Technical schools and training centres want to teach robot programming on a real industrial arm that pupils can stand beside without a fence. They need a six-axis collaborative robot arm with a two-finger gripper, standing on a wheeled training cabinet that one teacher rolls from room to room. The cabinet stands free on the floor while the arm works, and jigs are pegged to a grid of places on its top. Pupils lean on it and pull at it. The arm must feel forces at its tool, and must not drop its load when the power fails. It also goes without the cabinet onto stands that customers already own.

The maker is an ordinary automation firm with machining, sheet-metal, welding, electronics and assembly shops. It has suppliers for castings, forgings, mouldings, extrusions, coatings and catalogue parts.

| Target | Value |
|---|---|
| Volume | 4,000 arms a year, up to as many cabinets |
| Payload, gripper included | 5 kg at 850 mm reach |
| Every joint | ±360°, 180°/s |
| Arm mass | at most 23 kg |
| Complete mass | at most 200 kg |
| Cabinet, over everything | at most 1,300 x 700 mm |
| Worktop height | 850 to 1,100 mm |
| Stability, loaded arm stretched over any side | 200 N sideways pull at the worktop |
| Sag at the tool when power fails at rest | at most 25 mm |
| Force sensing at the tool | three forces, three moments |
| Gripper | opens at least 100 mm, 40 N |
| Tool face | ISO 9409-1-50-4-M6 |
| Tool supply | eight-pin M8 socket, 12 or 24 V, 1.5 A |
| Stand pattern | four M8 and two 8 mm pins on a 132 mm circle |
| Supply | 48 V from an existing control box, typically 200 W |
| Arm's protection | IP54 |

## Design

## What the arm has to lift

The load weighs 5 x 9.81 = 49 N. At 850 mm it asks 42 N·m of the shoulder, and I estimate the arm's own links at 58 N·m more, so about 100 N·m.

Links of 425 and 392.2 mm, with 99.7 mm from the first wrist axis to the last, put a downward tool 917 mm ahead of the shoulder. That leaves some bend in the elbow at 850 mm.

The fingertips hang about 220 mm from the tool face, which lies 99.6 mm from the wrist axis. A load held level there asks about 15 N·m of a wrist.

## Two sizes of joint, wires through the middle

| Choice | Taken | Alternative, and why it loses |
|---|---|---|
| Joint sizes | three large, three small | Six large: the motors alone add 3 x 0.5 kg at the wrist, so 12 N·m at the shoulder, which then passes its gear's 108 N·m mean |
| Gear | strain wave, 101:1, hollow | Planetary: two or three stages, and a sun gear where the wires should pass |
| Wires | through a tube on each axis | Outside: a loop at each joint that winds up over ±360° and snags pupils |
| Brake | sprung pin into a star wheel | Friction disc: 1.5 N·m at a 30 mm radius, two faces at 0.35, needs a 71 N spring and a coil to pull it; the pin's coil pulls 7.5 N at most |
| Link joints up to the forearm | toothed flanges in a two-screw clamp | Bolted flange: it fits, but has many more screws to reach round a tube |

From lid to output, each module stacks drive board, encoders, brake, motor, gear and output flange.

| Axis | Needs | Gear's mean | Controller's peak |
|---|---|---|---|
| Base | about 30 N·m to stop the stretched arm from 1 m/s in 0.3 s | 108 | 150 |
| Shoulder | about 100 N·m | 108 | 150 |
| Elbow | about 40 N·m | 108 | 150 |
| Wrists 1 and 2 | about 15 N·m at the fingertips | 11 | 28 |
| Wrist 3 | only the load's offset from its axis | 11 | 28 |

The large motor gives 1.8 x 101 = 182 N·m before losses, and the small one 0.42 x 101 = 42 N·m. At 180°/s both turn at 30 x 101 = 3,030 rpm, under their 3,100 and 3,800 rpm. The gears set the limits, not the motors.

## Holding when the power goes

The pin drops between the star wheel's arms. Six arms on a large joint catch within 60/101 = 0.6°, and four on a small one within 0.9°. Added up over shoulder, elbow and two wrists, the tool face sinks 18 mm at most until the pins bear, and fingertips that point outward up to 25 mm.

A pin that stops a spinning rotor dead would break the gear, so the star slips between two dry bronze washers under a spring, of 125 N on a large joint. Two faces at a friction of 0.3 to 0.4 and a 20 mm mean radius hold 1.5 to 2.0 N·m, or 150 to 200 N·m at the joint. Gear losses add to that: at an estimated efficiency of three quarters, the upper end becomes 200 / 0.75 = 267 N·m. I estimate that the gear bears 284 N·m for a moment, so the slip has to be tested. The star also slips as it catches the arm: without losses by 100 x 0.6 / (150 - 100) = 1.2° at the shoulder, or 18 mm more at 850 mm. With the fingers outward at full stretch the load hangs 1,137 mm out, and the slip of 115 x 0.6 / (150 - 115) = 2.0° lets it down 39 mm.

## Links

The upper tube is 86 mm across with a 76.2 mm bore. Its weakest section is the 83 mm neck behind the clamp's bead, where 150 N·m bends it to 9 MPa. Sixteen teeth carry the torque, and the one wider tooth among them lets each clamped joint go together only one way.

The elbow counterpart is hollow, and wider inside than at its 76.2 and 66.7 mm mouths. No steel core could be drawn out, so it is cast round sand.

## Feeling the tool

The tool plate hangs on a hub with three spokes, 7 x 6 mm. With the full load level at the fingertips, about 11 N·m puts about 300 N on a spoke. Over its 12 mm length that is 300 x 12 / 42 = 86 MPa, or 129 MPa with an estimated notch factor of 1.5 at its root, under the 160 MPa or so that 7075-T6 bears in fatigue. Two gauge bridges a spoke give the six signals. The joints have no torque sensors; their torque is estimated from motor current.

## Keeping the cabinet on its feet

The feet stand 250 mm either side of the cabinet's middle. The arm's axis lies only 160 mm behind the front pair, so the front is the worst side; at the ends the feet stand 460 mm out. The cabinet's estimated 136 kg holds 136 x 9.81 x 0.25 = 333 N·m. Stretched arm and load take back about 70, which leaves 263 N·m, or 270 N at the 960 mm worktop.

| Way | Pull it stands |
|---|---|
| 19 mm steel floor, 88 kg | 270 N |
| 5 mm floor, 65 kg lighter | about 110 N |
| 5 mm floor, wheels out to the 700 mm limit | about 145 N |

The thick floor wins, and its weight lies as low as it can. On the cabinet the controller also holds the tool to 1 m/s and ramps each stop over 0.3 s.

## Pieces, materials, processes

| Pieces | Material | Process, and what it asks |
|---|---|---|
| Six housings | A380 | die-cast: 1° draft, 3 and 2.5 mm walls, 0.5 mm left on seats |
| Elbow counterpart | A356 | gravity die cast round a sand core, 4 mm wall |
| Foot, tubes, sensor body, tool plate, rear plates, forearm end ring | 6061-T6 | turned, then milled or drilled |
| Output flanges, flexure, clamp halves | 7075-T6, the clamp halves over-aged to T73 | turned, then milled or split |
| Motor shafts | 7075-T6 | turned, hard anodised |
| Cable tubes | 16MnCr5 | turned, hardened and ground under the seal |
| Star wheels, friction washers | spring steel, phosphor bronze | blanked flat |
| Lids, wear rings | PP, acetal | injection moulded |
| Flat rings, gaskets | NBR, foam | compression moulded, die-cut |
| Posts, rails, trim | 6063-T6 | extruded, sawn; slots and screw ports come with the section |
| Worktop | 6061-T6 | laser-cut; 6 mm peg holes at 25 mm pitch on the router |
| Floor | S235 | laser-cut, drilled |
| Panels | acrylic | routed |
| Cam nuts | free-cutting steel | turned, slotted |
| Circuit boards | FR4 | etched, then fitted with their parts |

Motors, gears with their crossed-roller bearings, ball bearings, seals, solenoids, encoder rings, gripper, changer, castors, corner brackets and the mains buffer are bought.

## Wires that twist

A power pair and a bus pair run from board to board. Beyond each tube they lie in a slack loop that shares the twist. The shortest free run at a large joint is 270 mm, so a full turn gives 360/0.27 = 1,330° a metre. At the last wrist 160 mm gives 2,250°. An 8 A fuse in the control box guards the thick wires to the elbow, and a 3 A fuse there the thin ones beyond.

## Assembly and service

Each module is built and run on the bench. The cabinet goes up from floor to top, and the foot is bolted on. Base, shoulder, upper tube, elbow and forearm are clamped in turn, and the wrists and sensor flange are screwed on. Plugs pass through the side ports. Then the lids go on, and changer, gripper and base plug come last. For service a lid comes off with three or four screws and bares the drive board.

## Check against the brief

Four changes named below aren't in the model that follows: star wheels with more arms, fingertips that hold by shape, the second processor's check of travel and distance, and the mains buffer. All four hold up its release.

| Target | Verdict |
|---|---|
| 5 kg at 850 mm | at the shoulder 100 of the gear's 108 N·m by estimate, so to be tested; at the fingertips a wrist passes its gear's 11 N·m mean, so only for part of a cycle; will that do for the buyer, as the next gear size asks wider wrists? |
| ±360°, 180°/s | ±360° missed at two joints: their drives turn that far, but at the elbow the forearm meets the base near 160°, and the worktop stops the shoulder; 180°/s met by the drives, though on the cabinet the 1 m/s limit comes first beyond 320 mm from an axis; wire life to be tested; does the buyer accept the shorter travel at those two joints, and the lower speed on the cabinet? |
| Arm mass | met, 20.6 kg with its cable |
| Complete mass | 157.5 kg without control box and mains buffer, so met only if the two stay within 42.5 kg; they have to be weighed, and so has the cabinet, whose share is an estimate |
| Footprint | met, 1,156 mm over the handles, 622 mm over wheels turned outward |
| Worktop height | met, 960 mm |
| 200 N pull | 270 N by calculation, with the feet wound down and the arm at rest; (370 - 155) / 0.96 = 224 N while the arm brakes, where the 370 N·m are the cabinet's 333 and about 40 from the weight of arm and load on the base axis; to be tested |
| Sag | missed by calculation: 18 mm at the tool face and up to 25 mm at the fingertips until the pins bear, and about 18 and 39 mm more by slip at the shoulder alone; the star wheels need more arms, their number to be worked out and tested, at full speed too, where narrower gaps leave the pin less time to drop |
| Force sensing | six signals; calibration to be tested |
| Gripper | opening and force met, 110 mm and 40 N; the hold on heavier parts missed until the fingertips hold by shape; its friction and its grip without power to be tested |
| Tool face, stand pattern | met: four M6 on a 50 mm circle with 31.5 mm recess and 6 mm pin; four M8 and two 8 mm pins on 132 mm |
| Tool supply | met, eight-pin M8 with 12 or 24 V at 1.5 A, and a breaker at 1.6 A |
| Supply | 48 V met; 200 W typical, to be tested |
| IP54 | to be tested |
| Pupils beside it, no fence | not shown: the forces of blows and pinches have to be worked out and measured against ISO/TS 15066, and speed or torque cut where they pass it |
| Rolled by one teacher | not shown: the push on 50 mm wheels, over door sills too, has to be worked out; larger castors if it is too hard |
| Grid for jigs | met, 26 x 19 holes of 6 mm |
| 4,000 arms a year | castings and mouldings suit it; shop hours still to be worked out |

Four weak spots are still open, and the last two have remedies that must be tested:

- With the fingers pointing outward at full stretch, the shoulder needs about 115 N·m, over its gear's mean. The controller must limit the time in that pose, if the buyer agrees; otherwise the shoulder needs a larger gear.
- At a friction of 0.3 the fingers hold 2 x 0.3 x 40 = 24 N, so heavier parts need fingertips that hold by shape. Moving parts need twice the grip, so such fingertips must come with the gripper for all over 24 / 2 = 12 N, or over less if tests show a lower friction. That need is missed so far: their shape has to be worked out from the parts to be held, and tried.
- There are no hard stops, and the controller alone would have to keep the links apart and the wires from overtwisting. So the second processor on each drive board must check the travel too, with a count of turns in memory that outlasts a power cut, and the links' distance from each other and the worktop, from all six angles on the bus. It drops the pin early enough to stop short of either limit, slip included; how early has to be tested with the final star wheels.
- A stop on the pins alone at full speed can rock the cabinet for an instant. So a mains buffer stands beside the control box in the cabinet, and like that box isn't drawn. It reports a power cut to the box, and feeds it and the motors through the 0.3 s ramp before the pins drop; a stop on the pins after a fault puts up to 267 N·m on the front feet, and a 200 N pull 192 more, over the 370 that the cabinet holds. The speed from which it still settles back has to be worked out and set as the limit, then tested with that pull.

design.py (build123d, millimetres) builds the pieces and their assembly, and ends with product, the parts list, where each made piece names the folder of its shop programs. Its other words: bodies: what moves as one, the first standing still; joins: how the copies of a body hold; joints: a tree, each at 0 in the pose drawn; stops: copies that meet at the end of a range; loops: pins that close a linkage; couples: gears, screws, belts and cables; springs: their two ends; order: each copy with the way it comes from, and how far; show: about six seconds of the product at work; yearly: how many are made in a year; spec: the ratings, loads, sizes and flows of such a product; drives: what moves each axis; tools: tool points with their payload; harnesses: wires and cables with their ends, holds and runs, cut to length. Part 1 of 4:

FILE: design.py
"""Six-axis collaborative arm, 5 kg at 850 mm, with a two-finger gripper, on a wheeled training cabinet."""

import functools
import math
from collections import defaultdict
from dataclasses import dataclass, replace

from build123d import *


# ---------------------------------------------------------------- axes
SHOULDER_HEIGHT = 162.5
UPPER_ARM, FOREARM = 425, 392.2
UPPER_OFFSET, FOREARM_OFFSET, WRIST_OFFSET = 137.8, 6.8, 133.3  # beside the base axis
WRIST_LENGTH, TOOL_LENGTH = 99.7, 99.6
POSE = (-9, -17, 123, -14, 0, 0)  # from the upright, stretched arm
RATIO = 101  # 200 and 202 teeth, flexspline held, circular spline driven
JOINT_RANGE, JOINT_SPEED = 360, 180
# On the free-standing cabinet the controller holds the tool to 1 m/s and ramps each stop over 0.3 s: at most 155 N m about the front feet, where the cabinet holds 370

# ---------------------------------------------------------------- fits and threads
DRAFT = 1  # degrees
PRESS, PUSH, SLIP, BOND = 0.01, 0.005, 0.015, 0.025  # on the radius
STOCK, GATE_STOCK = 0.5, 5  # left on die castings for the cutter
PITCH = {2: 0.4, 2.5: 0.45, 3: 0.5, 4: 0.7, 5: 0.8, 6: 1, 8: 1.25, 10: 1.5, 12: 1.75}
TAP_DRILL = {2.5: 2.05, 3: 2.5, 4: 3.3, 5: 4.2, 6: 5, 8: 6.8, 10: 8.5, 12: 10.2}
CLEARANCE = {2.5: 2.7, 3: 3.4, 4: 4.5, 5: 5.3, 6: 6.6, 8: 8.5, 12: 13}
CAP_HEAD = {2.5: (4.5, 2), 3: (5.5, 2.5), 4: (7, 3), 5: (8.5, 4), 6: (10, 5), 8: (13, 6)}  # head, key
LOW_KEY = {3: 2, 4: 2.5, 5: 3, 6: 4, 12: 8}
BLIND_THREAD = 7.5
SUNK_HEAD = 2.24  # ISO 10642, in diameters


# ---------------------------------------------------------------- joint modules
@dataclass(frozen=True)
class Joint:
    """One size of module. It turns about z, with the lid at +z, the output at -z and the side port along +x."""
    name: str
    r: float  # barrel
    end_r: float  # its chamfered output end
    wall: float
    out: float  # middle of the flat ring at the output
    port: float  # middle of the flat ring at the side port
    ring_r: float
    ring_w: float
    rim: float  # the lid's sloping seat, on the axis
    slope: float
    lid_top: float
    lid_corner: float
    lid_wall: float
    lid_screw: float
    pillar_r: float
    pillar_angles: tuple
    pillars: tuple  # lengths under and over the drive board
    window: tuple  # wire way into the side port: width, from z, to z
    thread: float  # of the gear's screws
    gear_r: float
    gear_seat: float
    gear_screws: tuple  # radius, count, length
    gear_flange: tuple  # thickness of the hat's brim and of the bearing's outer ring
    roller_r: float
    tooth_r: float
    spline: tuple  # circular spline: radius, from z, to z
    out_screws: tuple  # radius, count, length
    flange_t: float
    cam: tuple  # wave generator's hub: bore radius, radius of its ground seal track
    nut: tuple  # the cam's ring nut: pitch, thickness
    flats: tuple  # on the motor shaft, from its axis: for the cam, for the friction washers
    shaft_r: float
    tube_r: float
    bearing: tuple  # outer radius, width, z of the front one
    snap_ring: tuple  # over the front bearing: groove radius, thickness, width
    tube_bearing: tuple  # outer radius, width
    seal: tuple  # outer radius, width
    tube_seal: tuple  # outer radius, width
    hub: tuple  # the housing's bearing hub: radius, lower end, upper end
    stator: tuple  # outer radius, inner radius, stack length, end winding
    rotor_bore_r: float
    brake_r: float  # the star wheel's seat
    star: tuple  # root radius, tip radius, arms
    clutch: tuple  # friction washers' outer radius, spring's free length and force
    circlip: tuple  # DIN 471: groove radius, thickness, width at the back, lug, plier hole
    solenoid: tuple  # radius, angle
    coil: tuple  # the solenoid's diameter, height and nose thread
    pin_d: float
    encoder_r: float
    spacer: float
    lead_angle: float
    reader_angle: float

    end = property(lambda j: -j.out + j.ring_w / 2 + WEAR_RING_GAP)
    nut_z = property(lambda j: j.spline[1] + 1.5 + j.tube_seal[1])
    nut_top = property(lambda j: j.nut_z + j.nut[1])
    nut_r = property(lambda j: j.tube_seal[0] - 1)
    snap_z = property(lambda j: j.bearing[2] + j.bearing[1])
    web = property(lambda j: STACK_Z - j.stator[3] - 1.2)
    sleeve_r = property(lambda j: j.stator[0] + j.wall)
    star_z = property(lambda j: STACK_Z + j.stator[2] + j.stator[3] + 0.7)
    clutch_z = property(lambda j: STACK_Z + j.stator[2] + 0.2)
    clutch_h = property(lambda j: j.star_z - j.clutch_z - 2 * WASHER_T)
    clip_z = property(lambda j: j.star_z + STAR_T + WASHER_T)
    plate_z = property(lambda j: j.star_z + 6.3)
    plate_top = property(lambda j: j.plate_z + PLATE_T)
    plate_r = property(lambda j: j.r - j.wall - 1.2)
    rear_z = property(lambda j: j.clip_z + j.circlip[1] + CLIP_LAND)
    hub_top = property(lambda j: j.rear_z + j.bearing[1] + WAVE_T + 1)
    reader_z = property(lambda j: j.plate_top + j.spacer)
    motor_ring_z = property(lambda j: j.reader_z - READ_GAP - ENCODER_T)
    tube_bearing_z = property(lambda j: j.reader_z - READ_GAP - j.tube_bearing[1])
    shaft_top = property(lambda j: j.tube_bearing_z - 0.2)
    spigot_r = property(lambda j: j.tube_r + 2)
    output_ring_z = property(lambda j: j.reader_z + READER_T + READ_GAP)
    board_z = property(lambda j: j.plate_top + j.pillars[0])
    board_r = property(lambda j: j.r - j.wall - 0.8)
    pillar_top = property(lambda j: j.board_z + BOARD_T + j.pillars[1])
    wire_r = property(lambda j: (j.sleeve_r + j.board_r) / 2)
    eye_r = property(lambda j: j.wire_r - PORT_NOTCH + CLIP_EYE)


LARGE = Joint(
    "Large", r=57.5, end_r=57, wall=3, out=66, port=71.8, ring_r=56, ring_w=12, rim=40.5, slope=19,
    lid_top=70, lid_corner=11, lid_wall=2.5, lid_screw=12, pillar_r=49.5, pillar_angles=(45, 135, 225, 315),
    pillars=(20, 16), window=(22, -9, 33),
    thread=4, gear_r=55, gear_seat=-22, gear_screws=(51, 12, 25), gear_flange=(3, 14), roller_r=43, tooth_r=32,  # size 25
    spline=(42, -53, -42), out_screws=(36.5, 16, 25), flange_t=6, cam=(13.5, 17.5), nut=(1, 4.5), flats=(12.7, 16.3),
    shaft_r=15, tube_r=10, bearing=(21, 7, -25), snap_ring=(21.6, 1.5, 2.3), tube_bearing=(13.5, 4),
    seal=(21, 4), tube_seal=(17.5, 5), hub=(24.5, -30.5, -14.5), coil=(16, 16, 10), pin_d=5,
    stator=(42.5, 30, 18, 5), rotor_bore_r=20, brake_r=17.5, star=(31, 39, 6), clutch=(22.5, 7.4, 125),
    circlip=(16.5, 1.5, 3.9, 5.6, 2.5), solenoid=(36.5, 180), encoder_r=27.5, spacer=11, lead_angle=90, reader_angle=270)
SMALL = Joint(
    "Small", r=37.5, end_r=37.3, wall=2.5, out=52, port=47.7, ring_r=37, ring_w=8, rim=27.5, slope=21,
    lid_top=56, lid_corner=9, lid_wall=1.8, lid_screw=6, pillar_r=31, pillar_angles=(60, 180, 300),
    pillars=(18, 10), window=(13, -7, 27),
    thread=3, gear_r=35, gear_seat=-20.5, gear_screws=(32, 8, 20), gear_flange=(2.5, 11), roller_r=26.5, tooth_r=18,  # size 14
    spline=(25, -43.5, -35.5), out_screws=(22, 8, 20), flange_t=4.5, cam=(8, 10), nut=(0.75, 4), flats=(7.4, 9.3),
    shaft_r=8.5, tube_r=6, bearing=(13, 5, -22), snap_ring=(13.4, 1.2, 1.75), tube_bearing=(9, 4),
    seal=(13, 4), tube_seal=(11, 4), hub=(16, -27.5, -14.5), coil=(11, 13, 6), pin_d=3,
    stator=(25, 17.5, 14, 4), rotor_bore_r=13, brake_r=10, star=(17.5, 22.5, 4), clutch=(14, 5.4, 40),
    circlip=(9.5, 1.2, 2.6, 4, 2), solenoid=(20.7, 140), encoder_r=14.5, spacer=9, lead_angle=100, reader_angle=240)
LONG = replace(SMALL, port=WRIST_OFFSET - FOREARM_OFFSET - SMALL.out)  # wrist 2

PORT_BLEND, LID_DRAFT, SKIRT_DRAFT, LID_CROWN, LID_SKIRT, LID_BEAD, LID_BLEND = 2.5, 2.5, 0.6, 1.5, 2, 3.1, 1
GASKET_T, GASKET_GAP = 2, 1.35
RING_T, RING_STRETCH, RING_LIP, RING_SQUEEZE = 1.4, 0.5, 1.2, 0.35
WEAR_RING_T, WEAR_RING_GAP = 1, 1.2
STACK_Z, SLOTS, POLES = -12, 18, 16
STAR_T, WASHER_T, WAVE_T, CLIP_LAND, PLATE_T, PLATE_SPIGOT = 1.52, 0.46, 1, 1.5, 4, 2
PIN_OUT, PIN_STROKE, PIN_SPRING_Z, COIL_CAP = 8, 2.4, 4.5, 2
BEARING_LAND, SNAP_PLAY, CAM_FLAT_L, NUT_SLOT, TUBE_SEAT = 1.3, 0.04, 8, (2.4, 1.2), 0.3
HOLD_SLOT, BEARING_SEAL = (3.2, 1.5), (0.15, 0.5)  # width and depth in the shaft's end; a seal's depth under the face, and thickness
ENCODER_T, READ_GAP, READER_T, BOARD_T = 2.5, 1.4, 1, 1.6
OUTPUT_RING_T, SET_SCREW, SET_SCREW_ANGLE = 3.8, (2, 3), 200
READER = (-7, 14, 23)  # from the rings' edge: inner end, outer end; width
READER_HOLES, READER_CHIP, READER_PLUG = ((5.5, -8), (5.5, 8)), -3.25, 10
GROMMET_D, EYE_PITCH, EYES = 9, 3.6, {"Large": (3.3, 1.5), "Small": (2.2, 1.5)}  # an eye for the power pair and one for the bus pair
PORT_NOTCH, CLIP_EYE, CLIP_REACH = 4.5, 3.5, 2.5  # the notch's root inside the wires' circle, and the clip's eyes and jaws from there
SOCKETS = {  # on the drive boards: radius and angle
    "Small": {"port power": (19.5, 17), "port bus": (20, 343), "tube power": (14.5, 293), "tube bus": (13, 178),
              "motor": (18, 92), "brake": (21.5, 140), "reader": (15, 236)},
    "Large": {"port power": (31, 14), "port bus": (33, 346), "tube power": (17, 315), "tube bus": (16, 180),
              "motor": (29, 90), "brake": (34, 180), "reader": (27, 263), "wrist power": (17, 20)}}
SOCKET_REF = {name: f"J{k}" for k, name in enumerate(SOCKETS["Large"], 1)}


# ---------------------------------------------------------------- clamped and screwed connections
@dataclass(frozen=True)
class Clamp:
    name: str
    ring_r: float
    bore_r: float
    seat: float  # of the screw's head, from the split's middle

    r = property(lambda c: c.ring_r - RING_T)
    bead_r = property(lambda c: c.ring_r - 12)
    screw_x = property(lambda c: c.ring_r - 8)


ARM_CLAMP, FOREARM_CLAMP = Clamp("Large", LARGE.ring_r, 38.1, 11), Clamp("Forearm", 51, 33.34, 10.5)
FLANK, TEETH, TOOTH_APEX, TOOTH_H, KEY_TOOTH, FACE_GAP = 30, 16, 2, 1.5, 2, 0.1
BEAD_W, BEAD_H, NECK_END, CLAMP_W, CLAMP_GAP = 3, 2.5, 6, 11.4, 1
CLAMP_SCREW, CLAMP_TORQUE, CLAMP_THREAD, HEAD_BORE, HEAD_OPENING = "Cap screw M5x25", 4, 15, 9, 6.35  # N m
SPIGOT_R, SPIGOT_BORE_R, WRIST_SCREW_R, WRIST_ANGLES = 32.5, 27, 35.35, range(30, 360, 60)

# ---------------------------------------------------------------- foot, tubes, elbow
FOOT_R, FOOT_RIM, FOOT_BOLT_R, FOOT_SEAT, FOOT_PIN, FOOT_PIN_SEAT = 74.5, 20, 66, 21.5, 8, 10
FOOT_H = SHOULDER_HEIGHT - LARGE.out
RECESS_BACK, RECESS_R, RECESS_FLARE = 58, 10, 50
FOOT_SLOT, BOLT_BORE, BOLT_SEAT = 10, 14, 12.5
FOOT_WASHER, EARTH_WASHER = (4.2, 6.5, 0.8), (2.15, 4, 0.5)  # inner and outer radius, thickness
EARTH_SCREW, EARTH_POCKET, LUG_T = (63, 247.5), (12.7, 7), 0.8  # radius and angle; width and depth in the underside
INLET_Z, INLET_FACE = 27, 68
INLET_SPOT, INLET_D, INLET_FLANGE, INLET_FLANGE_T, INLET_SCREW_R = 34, 16, 26, 3, 12.7
UPPER_TUBE_R, FOREARM_R, FLARE_RIM, FLARE_END, FLARE_EDGE, FLARE_BLEND = 43, 37, 11, 24, 4, 10
ELBOW_IN, ELBOW_OUT, ELBOW_WALL = UPPER_OFFSET - FOREARM_OFFSET - LARGE.out, 64, 4
FOREARM_END = FOREARM - SMALL.port - SMALL.ring_w / 2
END_RING_R, END_RING_L, END_RING_PIN = 33.8, 22, (4, 6)

# ---------------------------------------------------------------- sensor flange; z from the tool face toward the wrist
TOOL_REGISTER, TOOL_RECESS, TOOL_BOLT_R, TOOL_PIN, TOOL_STEP, TOOL_THREAD = 63, 31.5, 25, 6, 6.5, 8.5  # ISO 9409-1-50-4-M6
TOOL_INSERT = (8, 8)  # steel bushes in the four threads: outer thread, length
SENSOR_R, SENSOR_Z, SENSOR_BORE_R = 37.3, 9.5, 31
TOOL_PLATE_T, FLEXURE_T, FLEXURE_HUB_R, FLEXURE_RIM = 13, 6, 12, (24, 30.5)
SPOKE_W, SPOKE_ANGLES, SPOKE_ROOT = 7, (60, 180, 300), 2
GAUGE, GAUGE_R, GAUGE_HOLE, GAUGE_HOLE_AT = (2.5, 2, 0.4), 14.7, 9, (17.6, 10)  # the hole's radius and angle from its spoke
RIM_SCREW_R, RIM_SCREW_ANGLES, RIM_DOWEL, RIM_DOWEL_ANGLES = 27.3, (20, 90, 160, 200, 270, 340), (3, 8), (110, 250)
RIM_DOWEL_HOLE = 3.1  # in the flexure; the tool plate's register centres it, and the dowels only clock it
HUB_SCREWS = [(x, y) for x in (-5, 5) for y in (-6, 6)]
HUB_DOWEL, HUB_DOWELS = (4, 10), ((8, 0), (-7.5, 0))  # unequal, so that the hub goes on one way only
DIAPHRAGM, SENSOR_BOARD_Z, SENSOR_SCREWS = (22.5, 28), 31, (26.5, (28, 152, 272))
SENSOR_TIE, TIE_HOLE, TIE_PITCH = (-4, -3), 3, 6
SKIRT_R, O_RING, O_RING_Z, O_RING_GROOVE = 33, 1.5, 11.6, (1.2, 2)  # the groove's depth under the skirt, and its width
TOOL_SOCKET_Z, TOOL_SOCKET_PITCH, TOOL_FLAT, TOOL_FLAT_W = 32.6, 0.75, 34, 11
TOOL_KEY = -50  # the socket's key, and with it the plug's cable, from the direction of the tool
SOCKET_NUT_R, SOCKET_NUT_T, SOCKET_NUT_SLOT = 5, 2, (1.2, 0.6)
SENSOR_SOCKETS = {"J1": (21, 112), "J2": (17, 148), "J3": (10, 0),
                  **{f"J{k}": (26, a) for k, a in enumerate((spoke + turn for spoke in SPOKE_ANGLES for turn in (-2, 22)), 4)}}

# ---------------------------------------------------------------- changer and gripper; the fingers open along y
CHANGER_R, CHANGER_H, CHANGER_SEAT, COUPLING_R = 35.5, 22, 5, 17
CHANGER_BUTTON = (11, 6)
CHANGER_SLOT = 7  # radial, so that the spigot centres and the pin only clocks
GRIPPER_T, BRACKET_T, LINK_T, LINK_W, LINK_L, FINGER_T, FINGER_L = 36, 52, 12, 10, 58, 20, 38
INNER_PIVOT, OUTER_PIVOT = (10, -132), (26, -116)
FINGER_ANGLE, FINGER_SHUT, FINGER_OPEN = 30, -4, 62  # 110 mm stroke

# ---------------------------------------------------------------- cabinet; the base axis is the origin
CAB_X, CAB_Y, TOP = (-140, 860), (-200, 380), 960
CAB_L, CAB_D, CAB_MID = CAB_X[1] - CAB_X[0], CAB_Y[1] - CAB_Y[0], (sum(CAB_X) / 2, sum(CAB_Y) / 2)
# The thick steel floor keeps the cabinet upright: with the loaded arm stretched over the front it bears a pull of 270 N at the worktop, and 16 degrees of slope on its wheels
TOP_T, FLOOR_T, CASTOR_H, CASTOR_STEM, BUSH_L = 12.7, 19.05, 82, 40, 4.8
POST, POST_R, POST_PORT, POST_THREAD, PROFILE_WALL = 70, 60, 30, 27, 2.2
RAIL_W, TOP_RAIL_H, LOW_RAIL_H = 40, 80, 40
SLOT_W, SLOT_DEPTH, SLOT_LIP, SLOT_ROOM, SLOT_NUT_T = 6.4, 13, 3.5, 14, 7.5
BRACKET_LEG, BRACKET_W, BRACKET_WALL, BRACKET_HOLE, SCREW_RIB = 28, 24, 4, 16, (8, 13)
BRACKET_ROWS, BRACKET_THREAD = {LOW_RAIL_H: (0,), TOP_RAIL_H: (-19, 19)}, 9.8  # from a rail's middle
PANEL_T, PANEL_LAP, TRIM_W, TRIM_T = 6, 12.4, 22, 34  # the panels have room to grow in their slots
SERVICE_WINDOW = (480, 470)  # in the rear panel, for the control box, its air and the base cable
HANDLE_OUT, HANDLE_W, HANDLE_SLOT = 78, 310, (28, 250)
TOP_EDGE_BREAK = 0.3  # on the worktop's rim, handles and open holes
GRID_PITCH, GRID_D, GRID, GRID_X = 25, 6, (26, 19), 47.5
CABLE_HOLE_D, CABLE_HOLES = 34, (810, 400)
LEAD_HOLE_D, LEAD_BORE, LEAD_HOLE, BASE_CABLE = 20, 10, (-85, -60), (-87, 0)
PLUG_HOLE_D, PLUG_BORE, PLUG_HOLE = 28, 22, (-91, 0)  # the cable follows its plug as that is pulled
POCKET, POCKET_Z = (66, 230, 300), 540
POCKET_SCREWS, PANEL_WASHER_T = (160, 280), 1.6
FRAME_Z = CASTOR_H + FLOOR_T
POST_L = TOP - TOP_T - FRAME_Z
LONG_RAIL, SHORT_RAIL, OPENING_H = CAB_L - 2 * POST, CAB_D - 2 * POST, POST_L - TOP_RAIL_H - LOW_RAIL_H
PANEL_Z = FRAME_Z + LOW_RAIL_H + OPENING_H / 2
POST_SCREWS = [(sx * (LONG_RAIL / 2 + POST_PORT), sy * (SHORT_RAIL / 2 + POST_PORT)) for sx, sy in ((1, 1), (-1, 1), (-1, -1), (1, -1))]
RAIL_SCREWS = [*((x, s * (CAB_D - RAIL_W) / 2, 0) for s in (-1, 1) for x in (-300, 300)),
               *((s * (CAB_L - RAIL_W) / 2, y, 90) for s in (-1, 1) for y in (-120, 120))]  # x, y, the slot's direction

ABOVE, BELOW = (Align.CENTER, Align.CENTER, Align.MIN), (Align.CENTER, Align.CENTER, Align.MAX)
CUT = Mode.SUBTRACT
ALONG_X = Plane((0, 0, 0), x_dir=(0, 0, 1), z_dir=(1, 0, 0)).location  # lays a piece's z along the side port


# ================================================================ helpers
class Round(float):
    """A corner's radius in an outline; a plain number there is a chamfer."""


def tan(degrees):
    return math.tan(math.radians(degrees))


def polar(r, degrees):
    return r * math.cos(math.radians(degrees)), r * math.sin(math.radians(degrees))


def bolt_circle(r, count):
    """Even places that straddle the x axis."""
    return [polar(r, (k + 0.5) * 360 / count) for k in range(count)]


def chamfered(outline):
    """The outline with each chamfered corner as its two ends."""
    points = []
    for before, corner, after in zip(outline[-1:] + outline[:-1], outline, outline[1:] + outline[:1]):
        if len(corner) == 2 or isinstance(corner[2], Round):
            points.append(corner)
            continue
        for other in (before, after):
            share = corner[2] / math.dist(corner[:2], other[:2])
            points.append(tuple(c + (o - c) * share for c, o in zip(corner[:2], other[:2])))
    return points


def profile(outline, plane=Plane.XZ):
    """A sketch from corners (u, v), (u, v, chamfer) or (u, v, Round(radius))."""
    points = chamfered(outline)
    if sum(a[0] * b[1] - a[1] * b[0] for a, b in zip(points, points[1:] + points[:1])) < 0:
        points.reverse()
    with BuildSketch(plane) as sketch:
        Polygon(*[p[:2] for p in points], align=None)
        for u, v, radius in (p for p in points if len(p) == 3):
            fillet(sketch.vertices().sort_by_distance((u, v, 0))[0], float(radius))
    return sketch.sketch


def turned(outline):
    """An outline of radii and heights, revolved about z."""
    with BuildPart() as part:
        revolve(profile(outline), Axis.Z)
    return part.part


def ring(inner_r, outer_r, z0, z1):
    return turned([(inner_r, z0), (outer_r, z0), (outer_r, z1), (inner_r, z1)])


def run_out(d):
    """Drilled depth beyond a blind thread."""
    return min(3 * PITCH[d], 2.4)


def tapped(d, depth, point=140):
    """A blind thread with its tap-drill hole, down from z = 0."""
    core, floor = TAP_DRILL[d] / 2, depth + run_out(d)
    return turned([(0, 0), (d / 2, 0), (d / 2, -depth), (core, -depth), (core, -floor), (0, -floor - core * tan(90 - point / 2))])


def countersunk(d, depth):
    """Room for an ISO 10642 screw whose head ends at z = 0."""
    head, hole = SUNK_HEAD * d / 2, CLEARANCE[d] / 2
    return turned([(0, 1.25), (head + 1.25, 1.25), (hole, hole - head), (hole, -depth), (0, -depth)])


def radial(r, z, angles):
    """Places on a cylinder, each with its z pointing outward."""
    return [Rot(0, 0, a) * Pos(r, 0, z) * Rot(0, 90, 0) for a in angles]


def rib(inner_r, outer_r, width, z0, z1, draft=DRAFT):
    """A drafted rib along x with round ends; it has its width at z1."""
    with BuildPart() as part:
        with BuildSketch(Plane.XY.offset(z1)):
            with Locations(((inner_r + outer_r) / 2, 0)):
                SlotCenterToCenter(outer_r - inner_r, width)
        with BuildSketch(Plane.XY.offset(z0)):
            with Locations(((inner_r + outer_r) / 2, 0)):
                SlotCenterToCenter(outer_r - inner_r, width + 2 * tan(draft) * abs(z1 - z0))
        loft(ruled=True)
    return part.part


def notch(inner_r, width):
    """A wire notch that opens along +x."""
    return profile([(inner_r, -width / 2, Round(2.5)), (inner_r + 25, -width / 2), (inner_r + 25, width / 2), (inner_r, width / 2, Round(2.5))], Plane.XY)


# ================================================================ clamped connections
def clamp_end(c, at, way, toothed):
    """Outline of a clamp flange from its bore to its shoulder. The joint lies at `at`, and the piece on the side `way`."""
    face, neck = -TOOTH_H if toothed else FACE_GAP, c.bead_r - BEAD_H
    points = [(c.bore_r, face), (c.bead_r, face, 0.3), (c.bead_r, BEAD_W), (neck, BEAD_W + BEAD_H * tan(FLANK)), (neck, NECK_END)]
    return [(r, at + way * w, *edge) for r, w, *edge in points]


@functools.cache
def vees(c):
    """The V-shaped teeth of a flange, pointing to -z from the joint; the one on +x is wider, and clocks it."""
    half = (TOOTH_APEX + 2 * FACE_GAP) / tan(FLANK)
    with BuildPart() as part:
        for k in range(TEETH):
            flat = KEY_TOOTH / 2 if k == 0 else 0
            tip = [(flat, -TOOTH_APEX), (-flat, -TOOTH_APEX)] if flat else [(0, -TOOTH_APEX)]
            across = Plane.YZ.rotated((0, 0, k * 360 / TEETH)).offset(c.bore_r - 2)
            extrude(profile([(-half - flat, 2 * FACE_GAP), (half + flat, 2 * FACE_GAP), *tip], across), c.bead_r - c.bore_r + 3)
    return part.part


@functools.cache
def tooth_gaps(c):
    """What is milled away between the teeth."""
    with BuildPart() as part:
        add(ring(c.bore_r - 0.5, c.bead_r + 0.5, -TOOTH_H - 0.2, FACE_GAP))
        add(vees(c), mode=CUT)
    return part.part


def clamp_outline(c):
    lip, root, half = c.bead_r - 2, c.bead_r + 0.3, CLAMP_W / 2
    wide, narrow = (BEAD_W + (c.bead_r - r) * tan(FLANK) for r in (lip, root))
    return [(lip, -half), (c.r, -half, 0.4), (c.r, half, 0.4), (lip, half), (lip, wide), (root, narrow), (root, -narrow), (lip, -wide)]


def clamp_half(c):
    """Half a grooved ring: one end takes a screw's head in a round counterbore, the other the opposite screw's thread.
    The screw lies in the middle of the section: at its torque it pulls 4 to 5.5 kN, which puts 135 MPa at most on the cheeks."""
    with BuildPart() as part:
        revolve(profile(clamp_outline(c)), Axis.Z)
        split(bisect_by=Plane.ZX.offset(CLAMP_GAP))
        with Locations(Pos(c.screw_x, c.seat, 0) * Rot(-90, 0, 0)):
            Cylinder(CLEARANCE[5] / 2, c.seat, align=BELOW, mode=CUT)
            Cylinder(HEAD_BORE / 2, c.r, align=ABOVE, mode=CUT)
            Box(HEAD_BORE, HEAD_OPENING, c.r, align=(Align.MIN, Align.CENTER, Align.MIN), mode=CUT)  # takes the feather edge away
        with Locations(Pos(-c.screw_x, CLAMP_GAP, 0) * Rot(90, 0, 0)):
            add(tapped(5, CLAMP_THREAD), mode=CUT)
    return part.part


def make_large_clamp_half():
    return clamp_half(ARM_CLAMP)


def make_forearm_clamp_half():
    return clamp_half(FOREARM_CLAMP)


def flat_ring(r, width):
    """The whole section is moulded under size, and comes to r when it is stretched on; a lip at each edge then presses on a shoulder or a wear ring."""
    tip, r = width / 2 + RING_SQUEEZE, r - RING_STRETCH
    edge = [(r, tip - RING_LIP), (r - 0.45, tip), (r - 1.2, tip), (r - RING_T, tip - RING_LIP)]
    return turned(edge + [(x, -z) for x, z in edge[::-1]])


def make_large_flat_ring():
    return flat_ring(ARM_CLAMP.ring_r, LARGE.ring_w)


def make_forearm_flat_ring():
    return flat_ring(FOREARM_CLAMP.ring_r, LARGE.ring_w)


def make_small_flat_ring():
    return flat_ring(SMALL.ring_r, SMALL.ring_w)


def flange_rim(j):
    return ARM_CLAMP.bead_r if j is LARGE else SPIGOT_R + 1.3


def wear_ring(j):
    """A loose washer round the output flange; the flat ring's lip presses it onto the housing's end."""
    return ring(flange_rim(j) + 0.3, j.end_r, 0, WEAR_RING_T)


def make_large_wear_ring():
    return wear_ring(LARGE)


def make_small_wear_ring():
    return wear_ring(SMALL)


# ================================================================ housings
def rim_plane(j, lift=0):
    return Plane((0, 0, j.rim), x_dir=(1, 0, tan(j.slope)), z_dir=(-tan(j.slope), 0, 1)).offset(lift)


def port_face(j):
    """Where the side port's full diameter ends, as cast."""
    return j.port + STOCK + (-NECK_END if j is LARGE else j.ring_w / 2)


@functools.cache
def housing_skin(j, beyond=0):
    """Barrel and side port with their blend, before the rim is sloped; `beyond` lengthens all three ends."""
    low, high = j.end - GATE_STOCK - beyond, j.lid_top + beyond
    with BuildPart() as part:
        with Locations(Rot(0, 0, 180)):
            add(turned([(0, low), (j.end_r, low), (j.end_r, j.end), (j.r, j.end + j.r - j.end_r), (j.r, high), (0, high)]))
        with Locations(ALONG_X):
            Cylinder(j.ring_r - 0.4, port_face(j) + beyond, align=ABOVE)
        crotch = [e for e in part.edges() if e.geom_type not in (GeomType.LINE, GeomType.CIRCLE)]
        fillet(crotch, PORT_BLEND if j is not LARGE else 2)
    return part.part


@functools.cache
def motor_room(j):
    """The room under the lid as cast: the motor's well, and the ribbed moat round its sleeve."""
    lean, top, seat = tan(DRAFT), j.lid_top + 1, j.plate_z + STOCK
    wall_r = lambda z: j.r - j.wall + (z - j.rim) * lean
    well, ledge, hub_top = j.stator[0] - 0.3, j.stator[0] - 1.4, j.hub[2]
    with BuildPart() as part:
        revolve(profile([
            (0, j.bearing[2] + STOCK), (j.bearing[0] - 0.6, j.bearing[2] + STOCK), (j.bearing[0] - 0.3, hub_top),
            (j.hub[0], hub_top), (j.hub[0] + 0.2, j.web, Round(0.8)), (ledge - 0.3, j.web, Round(0.8)), (ledge, STACK_Z + STOCK),
            (well - (seat - STACK_Z) * lean, STACK_Z + STOCK), (well, seat), (j.sleeve_r, seat),
            (j.sleeve_r + (seat - j.web) * lean, j.web, Round(1)), (wall_r(j.web), j.web, Round(1)), (wall_r(top), top), (0, top)]), Axis.Z)
        count = j.gear_screws[1]
        ribs = {(k + 0.5) * 360 / count: j.gear_seat + 2 * j.thread + 6 for k in range(count)} | dict.fromkeys(j.pillar_angles, seat)
        for angle, height in ribs.items():
            with Locations(Rot(0, 0, angle)):
                add(rib(j.sleeve_r + 1.2, j.r, j.thread + 3.4, j.web - 1, height), mode=CUT)
        with Locations(Rot(0, 0, j.lead_angle)):  # way out for the motor's leads
            add(rib(j.stator[0] - 5, j.sleeve_r + 1.5, 8, seat + 1, j.star_z - 5.5, 2))
    return part.part


@functools.cache
def gear_room(j):
    """The room for the gear as cast; in the small housing, pins core out the feet of the pillars' ribs."""
    low, floor, wall_r = j.end - GATE_STOCK - 1, j.gear_seat - STOCK, j.gear_r - 0.2
    seal_top, land = j.hub[1] + j.seal[1] - STOCK, j.bearing[0] - BEARING_LAND
    with BuildPart() as part:
        revolve(profile([
            (0, low), (wall_r, low), (wall_r - (floor - low) * tan(DRAFT), floor), (j.roller_r + 0.5, floor), (j.roller_r - 0.5, j.gear_seat + 0.3),
            (j.hub[0] + 0.3, j.gear_seat + 0.3, Round(0.8)), (j.hub[0], j.hub[1]), (j.seal[0] - 0.25, j.hub[1]),
            (j.seal[0] - 0.45, seal_top), (land + 0.15, seal_top), (land, j.bearing[2] + STOCK), (0, j.bearing[2] + STOCK)]), Axis.Z)
        if j is not LARGE:
            with Locations(*[(*polar(j.pillar_r, a), floor) for a in j.pillar_angles]):
                Cone(1.6, 1.35, 8.5, align=ABOVE)
    return part.part


@functools.cache
def port_room(j):
    """The side port's pocket, with the wire window through the barrel; the large port is also cored behind its shoulder."""
    lean, mouth = tan(DRAFT), j.port + j.ring_w
    bore = ARM_CLAMP.bore_r if j is LARGE else SPIGOT_R - 0.3
    width, z0, z1 = j.window
    with BuildPart() as part:
        with Locations(ALONG_X):
            add(turned([(0, 0), (bore - j.port * lean, 0), (bore + j.ring_w * lean, mouth), (0, mouth)]))
        if j is LARGE:
            neck, skin, floor = ARM_CLAMP.bead_r + 0.3, j.ring_r - 3, 32
            taper = (mouth - floor) * lean
            with BuildPart(mode=Mode.PRIVATE) as pockets:
                revolve(profile([(neck + taper, floor, Round(1.5)), (skin - taper, floor, Round(1.5)), (skin, mouth), (neck, mouth)]), Axis.Z)
                with PolarLocations(0, 8, 22.5):
                    add(rib(neck - 1, skin + 1, 2.5, floor - 1, port_face(j) - 1.5), mode=CUT)
            with Locations(ALONG_X):
                add(pockets.part)
        Cylinder(j.r, 4 * j.r, rotation=(0, 0, 180), mode=CUT)
        with BuildSketch(Plane.YZ.offset(j.r + 1)):
            with Locations((0, (z0 + z1) / 2)):
                SlotOverall(z1 - z0, width, rotation=90)
        extrude(amount=-j.wall - 4, taper=2)
    return part.part


def port_neck():
    """Stock for the large port's clamp flange."""
    return ALONG_X * ring(0, ARM_CLAMP.bead_r + 2, LARGE.port - NECK_END - 1, LARGE.port + STOCK)


@functools.cache
def housing_casting(j):
    with BuildPart() as part:
        add(housing_skin(j))
        split(bisect_by=rim_plane(j), keep=Keep.BOTTOM)
        if j is LARGE:
            add(port_neck())
        for room in (motor_room, gear_room, port_room):
            add(room(j), mode=CUT)
    return part.part


def gear_thread_depth(j):
    return j.gear_screws[2] - sum(j.gear_flange) + 1.5


def housing(j):
    """The casting with its seats, threads and port machined."""
    stator, bearing, seal, gear = j.stator[0] + BOND, j.bearing[0] - PRESS / 2, j.seal[0] - PRESS, j.gear_r + SLIP
    seal_top, groove_top = j.hub[1] + j.seal[1], j.snap_z + j.snap_ring[1] + SNAP_PLAY
    with BuildPart() as part:
        add(housing_casting(j))
        revolve(profile([(0, j.hub[1] - 1), (seal + 1.5, j.hub[1] - 1), (seal, j.hub[1] + 0.5), (seal, seal_top), (0, seal_top)]), Axis.Z, mode=CUT)
        revolve(profile([
            (0, j.bearing[2]), (bearing, j.bearing[2]), (bearing, j.snap_z), (j.snap_ring[0], j.snap_z), (j.snap_ring[0], groove_top), (bearing, groove_top),
            (bearing, j.hub[2] - 0.4), (bearing + 1, j.hub[2] + 0.6), (bearing + 1, STACK_Z), (stator, STACK_Z), (stator, j.plate_z, 0.4),
            (j.plate_r + 0.4, j.plate_z), (j.plate_r + 0.4, j.plate_z + 1), (0, j.plate_z + 1)]), Axis.Z, mode=CUT)
        revolve(profile([
            (j.roller_r - 2, j.gear_seat), (gear, j.gear_seat), (gear, j.end, 0.4), (j.r + 1, j.end),
            (j.r + 1, j.end - 10), (j.roller_r - 2, j.end - 10)]), Axis.Z, mode=CUT)
        with Locations(*[Pos(x, y, j.gear_seat) * Rot(180, 0, 0) for x, y in bolt_circle(*j.gear_screws[:2])]):
            add(tapped(j.thread, gear_thread_depth(j)), mode=CUT)
        with Locations(*[(*polar(j.pillar_r, a), j.plate_z) for a in j.pillar_angles]):
            add(tapped(3, BLIND_THREAD), mode=CUT)
        if j is LARGE:
            shoulder, c = j.port - NECK_END, ARM_CLAMP
            with Locations(ALONG_X):
                add(turned([(c.bore_r - 1, j.port - FACE_GAP), *clamp_end(c, j.port, -1, False)[1:],
                            (j.r, shoulder), (j.r, j.port + 2), (c.bore_r - 1, j.port + 2)]), mode=CUT)
            with Locations(ALONG_X * Pos(0, 0, j.port)):
                add(vees(c), mode=CUT)
        else:
            x0, x1, sleeve, bore = j.port - j.ring_w / 2, j.port + j.ring_w / 2, j.ring_r - RING_T, SPIGOT_R
            with Locations(ALONG_X):
                add(turned([(0, x0 - 0.5), (bore, x0 - 0.5), (bore, x1, 0.3), (sleeve, x1), (sleeve, x0), (j.r, x0), (j.r, x1 + 2), (0, x1 + 2)]), mode=CUT)
            with Locations(*[ALONG_X * place for place in radial(WRIST_SCREW_R, j.port, WRIST_ANGLES)]):
                add(countersunk(3, 4), mode=CUT)
    return part.part


def make_large_housing():
    return housing(LARGE)


def make_small_housing():
    return housing(SMALL)


def make_long_housing():
    return housing(LONG)


# ================================================================ lids
def lid_dome(j, inset):
    """The lid's drafted wall, round shoulder and shallow crown, `inset` under its skin."""
    low, top, edge = j.rim - j.r * tan(j.slope) - 8, j.lid_top - inset, j.lid_top - inset - LID_CROWN
    low_r = j.r + 1.3 - inset
    top_r = low_r - (edge - low) * tan(LID_DRAFT)
    with BuildPart() as part:
        with BuildSketch(Plane.YZ) as sketch:
            with BuildLine():
                Polyline((0, top), (0, low), (low_r, low), (top_r, edge))
                TangentArc((0, top), (top_r, edge), tangent=(1, 0))
            make_face()
            fillet(sketch.vertices().sort_by_distance((top_r, edge, 0))[0], j.lid_corner - inset)
        revolve(axis=Axis.Z)
    return part.part


def recessed_dome(j):
    """The dome with its screw recesses, whose edges are blended into it."""
    dome = lid_dome(j, 0)
    with BuildPart() as part:
        add(dome)
        with Locations(*[Rot(0, 0, a) for a in j.pillar_angles]):
            add(rib(j.pillar_r, j.r + 5, 6.4, j.lid_top + 1, j.pillar_top + j.lid_wall, 4), mode=CUT)
        fillet([edge for edge in part.edges(Select.NEW) if dome.shell().distance_to(edge @ 0.5) < 0.01], LID_BLEND)
    return part.part


@functools.cache
def lid_skin(j):
    """The lid's outside: dome, bead round the sloping rim, and screw recesses."""
    with BuildPart() as part:
        Cone(j.r + 2.2, j.r + 2.2 - j.lid_top * tan(SKIRT_DRAFT), j.lid_top, align=ABOVE)
        split(bisect_by=rim_plane(j, LID_BEAD), keep=Keep.BOTTOM)
        fillet(part.faces().sort_by(Axis.Z)[-1].edges(), 0.8)
        add(recessed_dome(j))
        if j is SMALL:  # low pad on the tall side
            with BuildPart():
                extrude(profile([(-12, 8), (12, 8), (11, 34), (-11, 34)], Plane.YZ.offset(-j.r - 5)), 12)
                add(lid_dome(j, -0.5), mode=Mode.INTERSECT)
        split(bisect_by=rim_plane(j, -LID_SKIRT))
    return part.part


@functools.cache
def lid_room(j):
    """The lid's inside, with the gasket's ledge and the screw holes."""
    with BuildPart() as part:
        Cone(j.r + 0.1 + j.lid_top * tan(SKIRT_DRAFT), j.r + 0.1, j.lid_top, align=ABOVE)
        split(bisect_by=rim_plane(j, GASKET_GAP), keep=Keep.BOTTOM)
        add(lid_dome(j, j.lid_wall))
        with Locations(*[Rot(0, 0, a) for a in j.pillar_angles]):
            add(rib(j.pillar_r, j.r + 5, 9.4, j.lid_top, j.pillar_top, 4), mode=CUT)
        with Locations(*[(*polar(j.pillar_r, a), j.pillar_top + j.lid_wall) for a in j.pillar_angles]):
            Cylinder(CLEARANCE[3] / 2, j.lid_wall + 1, align=BELOW)
    return part.part


def lid(j):
    with BuildPart() as part:
        add(lid_skin(j))
        add(lid_room(j), mode=CUT)
    return part.part


def make_large_lid():
    return lid(LARGE)


def make_small_lid():
    return lid(SMALL)


def gasket(j):
    stretch = 1 / math.cos(math.radians(j.slope))
    with BuildPart() as part:
        with BuildSketch():
            Ellipse(j.r * stretch - 0.2, j.r)
            Ellipse((j.r - j.wall) * stretch + 0.1, j.r - j.wall + 0.1, mode=CUT)
        extrude(amount=GASKET_T)
    return part.part


def make_large_gasket():
    return gasket(LARGE)


def make_small_gasket():
    return gasket(SMALL)


# ================================================================ made parts inside a joint
def output_flange_outline(j, stock=0):
    """It centres on the circular spline, and carries the cable tube."""
    face, pilot, seat = j.spline[1], j.spline[0] + SLIP, j.tube_r + TUBE_SEAT - stock
    floor = face - j.flange_t
    inside = [(pilot, face + 1.5, 0.3), (pilot, face), (seat, face, 0.3 + stock), (seat, floor, 0.3 + stock)]
    if j is LARGE:
        c = ARM_CLAMP
        return [*inside, (c.bore_r, floor), *clamp_end(c, -j.out, 1, True), (c.bead_r, NECK_END - j.out), (c.bead_r, face + 1.5, 0.3)]
    tip, spigot, rim = floor - j.ring_w, SPIGOT_R - 2 * SLIP, flange_rim(j)
    return [*inside, (SPIGOT_BORE_R, floor), (SPIGOT_BORE_R, tip, 0.4), (spigot, tip, 0.5), (spigot, floor), (rim, floor), (rim, face + 1.5, 0.4)]


def output_flange(j):
    with BuildPart() as part:
        revolve(profile(output_flange_outline(j)), Axis.Z)
        with Locations(*[(x, y, j.spline[1] - j.flange_t) for x, y in bolt_circle(*j.out_screws[:2])]):
            Cylinder(CLEARANCE[j.thread] / 2, j.flange_t, align=ABOVE, mode=CUT)
            if j is LARGE:
                Cylinder(3.7, 10, align=BELOW, mode=CUT)
        if j is LARGE:
            with Locations((0, 0, -j.out)):
                add(tooth_gaps(ARM_CLAMP), mode=CUT)
        else:
            with Locations(*radial(SPIGOT_R, -j.out, WRIST_ANGLES)):
                Cylinder(1.5, 7, align=BELOW, mode=CUT)
    return part.part


def make_large_output_flange():
    return output_flange(LARGE)


def make_small_output_flange():
    return output_flange(SMALL)


def motor_shaft_outline(j):
    """From the gear's end: thread and seat for the cam, front bearing, rotor, slip clutch, circlip, rear bearing and encoder hub.
    Cam and front bearing are push fits, and the ring nut clamps both against the shoulder."""
    bore, cam, front, rotor, brake = j.tube_r + 0.5, j.cam[0] - PUSH, j.shaft_r - PUSH / 2, j.rotor_bore_r - BOND, j.brake_r - 0.05
    land, rear, spigot, groove = j.shaft_r + BEARING_LAND, j.shaft_r + PRESS / 2, j.spigot_r - PUSH, j.circlip[0]
    cam_end, groove_top, rear_end, high = j.bearing[2] + 0.4, j.clip_z + j.circlip[1], j.rear_z + j.bearing[1] - 0.3, j.shaft_top
    return [(bore, j.nut_z, 0.3), (cam, j.nut_z, 0.6 * j.nut[0]), (cam, cam_end), (front, cam_end, 0.3), (front, j.snap_z), (land, j.snap_z),
            (land, STACK_Z - 1.5), (j.rotor_bore_r + 1, STACK_Z - 1.5), (j.rotor_bore_r + 1, STACK_Z), (rotor, STACK_Z), (rotor, j.clutch_z, 0.3),
            (brake, j.clutch_z), (brake, j.clip_z - 0.1), (groove, j.clip_z - 0.1), (groove, groove_top), (brake, groove_top), (brake, j.rear_z, 0.3),
            (rear, j.rear_z), (rear, rear_end, 0.3), (spigot, rear_end), (spigot, high, 0.3), (bore, high, 0.3)]


def shaft_flats(j):
    """Distance from the axis, from z and to z."""
    return [(j.flats[0], j.nut_z, j.nut_top + CAM_FLAT_L + 0.5), (j.flats[1], j.clutch_z, j.rear_z)]


def hold_slots():
    """Their directions; the encoder's set screw bears midway between two."""
    return [SET_SCREW_ANGLE + turn for turn in (-45, 45)]


def motor_shaft(j):
    """The four slots in its rear end stand on a peg fixture while the cam nut is undone, or tightened to 11 N m (large) or 6.5."""
    with BuildPart() as part:
        revolve(profile(motor_shaft_outline(j)), Axis.Z)
        for x, z0, z1 in shaft_flats(j):
            with Locations((x, 0, z0)):
                Box(j.shaft_r, 2 * j.shaft_r, z1 - z0, align=(Align.MIN, Align.CENTER, Align.MIN), mode=CUT)
        with Locations(*[Pos(0, 0, j.shaft_top) * Rot(0, 0, a) for a in hold_slots()]):
            Box(3 * j.spigot_r, *HOLD_SLOT, align=BELOW, mode=CUT)
    return part.part


def make_large_motor_shaft():
    return motor_shaft(LARGE)


def make_small_motor_shaft():
    return motor_shaft(SMALL)


def cam_nut_outline(j, bore_r):
    return [(bore_r, 0), (j.nut_r, 0), (j.nut_r, j.nut[1], 0.3), (bore_r, j.nut[1])]


def cam_nut(j):
    """A ring nut with four slots in its face for a peg socket; it goes on with medium threadlocker, the large one at 11 N m and the small at 6.5."""
    with BuildPart() as part:
        revolve(profile(cam_nut_outline(j, j.cam[0])), Axis.Z)
        with PolarLocations(0, 2, angular_range=180):
            Box(3 * j.nut_r, *NUT_SLOT, align=ABOVE, mode=CUT)
    return part.part


def make_large_cam_nut():
    return cam_nut(LARGE)


def make_small_cam_nut():
    return cam_nut(SMALL)


def cable_tube_outline(j, stock=0):
    """It shields the wires from the motor shaft, and carries the output's angle back to its encoder ring.
    One end is pressed into the output flange, and the other runs in a ball bearing just under that ring."""
    face, high, bore = j.spline[1], j.output_ring_z + OUTPUT_RING_T + 0.6, j.tube_r - 1.5
    floor, collar, seat, shank = face - j.flange_t, j.tube_r + 1.7, j.tube_r + TUBE_SEAT + 2 * PRESS + stock, j.tube_r - PUSH / 2 + stock
    return [(bore, floor - 1.5, 1), (collar, floor - 1.5, 0.3), (collar, floor), (seat, floor), (seat, face - 0.5), (shank, face),
            (shank, high - 1.1 - stock / tan(20)), (j.tube_r - 0.4, high), (bore, high, 0.3)]


def make_large_cable_tube():
    return turned(cable_tube_outline(LARGE))


def make_small_cable_tube():
    return turned(cable_tube_outline(SMALL))


def rear_plate_outline(j):
    bore, spigot, under, lip = j.bearing[0] + PRESS, j.stator[0] + BOND - SLIP, j.plate_z - PLATE_SPIGOT, j.rear_z + j.bearing[1] + WAVE_T
    hub = j.solenoid[0] - j.coil[0] / 2 - 0.4
    return [(bore, under, 0.4), (spigot, under, 0.4), (spigot, j.plate_z), (j.plate_r, j.plate_z, 0.3), (j.plate_r, j.plate_top, 0.3),
            (hub, j.plate_top), (hub, j.hub_top, 0.3), (bore - 1.5, j.hub_top), (bore - 1.5, lip), (bore, lip)]


def plate_notches(j):
    """Angle, inner radius and width of the ways for the port's and the motor's wires."""
    return [(0, j.wire_r - 3, 10), (j.lead_angle, j.wire_r - 4, 10)]


def reader_place(j):
    return Rot(0, 0, j.reader_angle) * Pos(j.encoder_r, 0, j.reader_z)


def reader_screws(j):
    return [tuple((reader_place(j) * Pos(x, y)).position)[:2] for x, y in READER_HOLES]


def rear_plate(j):
    with BuildPart() as part:
        revolve(profile(rear_plate_outline(j)), Axis.Z)
        with BuildSketch():
            for angle, inner_r, width in plate_notches(j):
                add(notch(inner_r, width), rotation=angle)
            with Locations(*[polar(j.pillar_r, a) for a in j.pillar_angles]):
                Circle(CLEARANCE[3] / 2)
            with Locations(polar(*j.solenoid)):
                Circle(j.coil[2] / 2)
            with Locations(*reader_screws(j)):
                Circle(2.5 / 2)
        extrude(amount=j.hub_top, mode=CUT)
    return part.part


def make_large_rear_plate():
    return rear_plate(LARGE)


def make_small_rear_plate():
    return rear_plate(SMALL)


def star_wheel(j):
    """The brake pin drops between its arms. It slips between two dry bronze washers, at a friction of 0.3 to 0.4 and with the gear's loss
    at 150 to 270 N m on a large joint and 29 to 52 on a small one; the gears bear 284 and 54 for a moment."""
    root, tip, arms = j.star
    with BuildPart() as part:
        with BuildSketch() as sketch:
            Circle(root)
            with PolarLocations(tip - 5, arms, 180 / arms):
                RectangleRounded(10, tip / 4, 1)
            fillet([v for v in sketch.vertices() if abs(math.hypot(v.X, v.Y) - root) < 0.01 and abs(v.Y) > 0.01], 1)
            Circle(j.brake_r, mode=CUT)
        extrude(amount=STAR_T)
    return part.part


def make_large_star_wheel():
    return star_wheel(LARGE)


def make_small_star_wheel():
    return star_wheel(SMALL)


def friction_washer(j):
    """The flat in its bore makes it turn with the shaft, so that only the star wheel slips."""
    with BuildPart() as part:
        with BuildSketch() as bore:
            Circle(j.brake_r)
            split(bisect_by=Plane.YZ.offset(j.flats[1] + 0.1), keep=Keep.BOTTOM)
        Cylinder(j.clutch[0], WASHER_T, align=ABOVE)
        extrude(bore.sketch, WASHER_T, mode=CUT)
    return part.part


def make_large_friction_washer():
    return friction_washer(LARGE)


def make_small_friction_washer():
    return friction_washer(SMALL)


def drive_board(j):
    ways = [(0, j.wire_r - PORT_NOTCH, 12), (j.lead_angle, j.wire_r - 4, 10), (j.solenoid[1], j.wire_r - 3, 6),
            (j.reader_angle, j.encoder_r + READER_PLUG - 3, 10)]
    with BuildPart() as part:
        with BuildSketch():
            Circle(j.board_r)
            Circle(GROMMET_D / 2, mode=CUT)
            for angle, inner_r, width in ways:
                add(notch(inner_r, width), rotation=angle, mode=CUT)
            with Locations(*[polar(j.pillar_r, a) for a in j.pillar_angles]):
                Circle(3.2 / 2, mode=CUT)
        extrude(amount=BOARD_T)
    return part.part


def make_large_drive_board():
    return drive_board(LARGE)


def make_small_drive_board():
    return drive_board(SMALL)


def make_reader_board():
    """It reaches between the two encoder rings, with a sensor on each face."""
    x0, x1, width = READER
    with BuildPart() as part:
        with BuildSketch():
            with Locations(((x0 + x1) / 2, 0)):
                RectangleRounded(x1 - x0, width, 2)
            with Locations(*READER_HOLES):
                Circle(CLEARANCE[2.5] / 2, mode=CUT)
        extrude(amount=READER_T)
    return part.part


# ================================================================ bought parts inside a joint
def make_stator_stack(j):
    outer, inner, length, _ = j.stator
    with BuildPart() as part:
        with BuildSketch(Plane.XY.offset(STACK_Z)):
            Circle(outer)
            Circle(inner, mode=CUT)
            with PolarLocations((outer + inner) / 2 - 0.9, SLOTS):
                Rectangle(outer - inner - 3.8, inner / 5, mode=CUT)
        extrude(amount=length)
    return part.part

def make_winding(j):
    outer, inner, length, head = j.stator
    with BuildPart() as part:
        with BuildSketch(Plane.XY.offset(STACK_Z)):
            with PolarLocations((outer + inner) / 2 - 0.9, SLOTS):
                Rectangle(outer - inner - 4, inner / 5 - 0.2)
        extrude(amount=length)
        for z, way in ((STACK_Z, -1), (STACK_Z + length, 1)):
            revolve(profile([(inner + 0.5, z), (outer - 2.5, z), (outer - 2.5, z + way * head, 1), (inner + 0.5, z + way * head, 1)]), Axis.Z)
    return part.part


def make_rotor(j):
    outer = j.stator[1] - 0.6
    with BuildPart() as part:
        with BuildSketch(Plane.XY.offset(STACK_Z)):
            Circle(outer)
            Circle(j.rotor_bore_r, mode=CUT)
            with PolarLocations(outer, POLES):  # gaps between the magnets
                Rectangle(4, 1, mode=CUT)
        extrude(amount=j.stator[2])
        chamfer(part.faces().sort_by(Axis.Z)[0].inner_wires()[0].edges(), 0.3)
    return part.part


def make_flexspline(j):
    # Hat form: brim, diaphragm and thin sleeve; the teeth are drawn as a band
    seat, brim, sleeve, (_, z0, z1) = j.gear_seat, j.gear_seat - j.gear_flange[0], j.tooth_r - 0.7, j.spline
    with BuildPart() as part:
        revolve(profile([
            (j.gear_r, seat, 0.4), (j.roller_r, seat), (j.roller_r, seat - 0.8), (sleeve, seat - 0.8), (sleeve, z0 + 1), (j.tooth_r - 0.05, z0 + 1),
            (j.tooth_r - 0.05, z1), (sleeve + 0.4, z1 + 1), (sleeve + 0.4, seat - 1.3), (j.roller_r, seat - 1.3), (j.roller_r, brim), (j.gear_r, brim)]), Axis.Z)
        with Locations(*bolt_circle(*j.gear_screws[:2])):
            Cylinder(CLEARANCE[j.thread] / 2, 2 * j.out, mode=CUT)
    return part.part


def raceway(j, play):
    # The crossed rollers are drawn as one ridge on the inner ring, and their seal is left out
    middle, half = j.gear_seat - j.gear_flange[0] - j.gear_flange[1] / 2, j.gear_flange[1] / 5
    return [(j.roller_r + play, middle - half), (j.roller_r + half + play, middle), (j.roller_r + play, middle + half)]


def make_output_bearing_outer(j):
    high, low, bore = j.gear_seat - j.gear_flange[0], j.gear_seat - sum(j.gear_flange), j.roller_r + 0.05
    with BuildPart() as part:
        revolve(profile([(bore, high), (j.gear_r, high), (j.gear_r, low, 0.3), (bore, low), *raceway(j, 0.05)]), Axis.Z)
        with Locations(*bolt_circle(*j.gear_screws[:2])):
            Cylinder(CLEARANCE[j.thread] / 2, 2 * j.out, mode=CUT)
    return part.part


def make_output_bearing_inner(j):
    high, low, bore = j.gear_seat - j.gear_flange[0] - 0.5, j.spline[2], j.tooth_r + 0.6
    with BuildPart() as part:
        revolve(profile([(j.roller_r, high), (bore, high), (bore, low), (j.roller_r, low), *raceway(j, 0)]), Axis.Z)
        with Locations(*[(x, y, low) for x, y in bolt_circle(*j.out_screws[:2])]):
            Cylinder(j.thread / 2, 10, align=ABOVE, mode=CUT)
    return part.part


def make_circular_spline(j):
    r, z0, z1 = j.spline
    with BuildPart() as part:
        revolve(profile([(j.tooth_r + 0.05, z0), (r, z0, 0.5), (r, z1), (j.tooth_r + 0.05, z1)]), Axis.Z)
        with Locations(*bolt_circle(*j.out_screws[:2])):
            Cylinder(CLEARANCE[j.thread] / 2, 2 * j.out, mode=CUT)
    return part.part


def make_wave_generator(j):
    """Its hub has a flat in the bore, takes ring nut and tube seal in its mouth, and reaches through the shaft seal to the front bearing."""
    # The oval cam and its thin ball bearing are drawn as one round piece
    (bore, track), low, high, r, top = j.cam, j.spline[1] + 1, j.spline[2] - 1, j.tooth_r - 0.75, j.bearing[2]
    seal, seal_top, boss, recess = j.tube_seal[0], low + j.tube_seal[1], j.nut_r + 3, j.nut_r + 0.3
    with BuildPart() as part:
        revolve(profile([
            (seal, low, 0.4), (r - 3.2, low), (r - 3.2, low + 1), (r - 1, low + 1), (r - 1, low), (r, low), (r, high), (r - 1, high),
            (r - 1, high - 1), (r - 3.2, high - 1), (r - 3.2, high), (boss, high), (boss, j.nut_top + 3, 1), (track, j.nut_top + 3),
            (track, top - 1.3), (j.shaft_r + BEARING_LAND - 0.2, top), (bore, top, 0.3), (bore, j.nut_top), (recess, j.nut_top), (recess, seal_top), (seal, seal_top)]), Axis.Z)
        with BuildSketch(Plane.XY.offset(j.nut_top)):
            Circle(bore + 1)
            split(bisect_by=Plane.YZ.offset(j.flats[0] + 2 * SLIP))
        extrude(amount=CAM_FLAT_L)
    return part.part


def make_bearing_inner(bore_r, outer_r, width):
    # The row of balls is drawn as one ring
    depth = outer_r - bore_r
    with BuildPart() as part:
        revolve(profile([(bore_r, 0, 0.3), (bore_r + 0.3 * depth, 0), (bore_r + 0.3 * depth, width), (bore_r, width, 0.3)]), Axis.Z)
        with Locations((0, 0, width / 2)):
            Torus(bore_r + depth / 2, 0.28 * depth)
    return part.part


def make_bearing_outer(bore_r, outer_r, width):
    """With a seal at each face, which keeps the grease off slip clutch and encoders."""
    # The seals are drawn as part of this ring, with their lips just clear of the inner one
    depth, (under, seal) = outer_r - bore_r, BEARING_SEAL
    with BuildPart() as part:
        revolve(profile([(outer_r - 0.3 * depth, 0), (outer_r, 0, 0.3), (outer_r, width, 0.3), (outer_r - 0.3 * depth, width)]), Axis.Z)
        with Locations((0, 0, width / 2)):
            Torus(bore_r + depth / 2, 0.28 * depth + 0.04, mode=CUT)
        for z in (under, width - under - seal):
            add(ring(bore_r + 0.3 * depth + 0.05, outer_r - 0.2 * depth, z, z + seal))
    return part.part


def make_snap_ring(j):
    """With the housing's shoulder it locates the front bearing against the cam's thrust, both ways."""
    groove, thickness, width = j.snap_ring
    with BuildPart() as part:
        revolve(profile([(groove - width, 0), (groove, 0), (groove, thickness), (groove - width, thickness)]), Axis.Z, 340)
    return part.part


def lip_seal(shaft_r, outer_r, width):
    # Its open side faces +z; the rubber is drawn as fitted, without its oversize
    return turned([(shaft_r + 0.6, 0), (outer_r, 0, 0.2), (outer_r, width, 0.2), (outer_r - 0.6, width), (outer_r - 0.6, 0.8),
                   (shaft_r + 1, 0.8), (shaft_r + 0.6, width - 0.3), (shaft_r, width - 0.3), (shaft_r, width - 0.9)])


def make_shaft_seal(j):
    return lip_seal(j.cam[1], *j.seal)


def make_tube_seal(j):
    return lip_seal(j.tube_r, *j.tube_seal)


def make_bearing_spring(j):
    # The washer's waves are drawn as the room they take
    return ring(j.bearing[0] - 1.4, j.bearing[0] - 0.1, 0, WAVE_T)
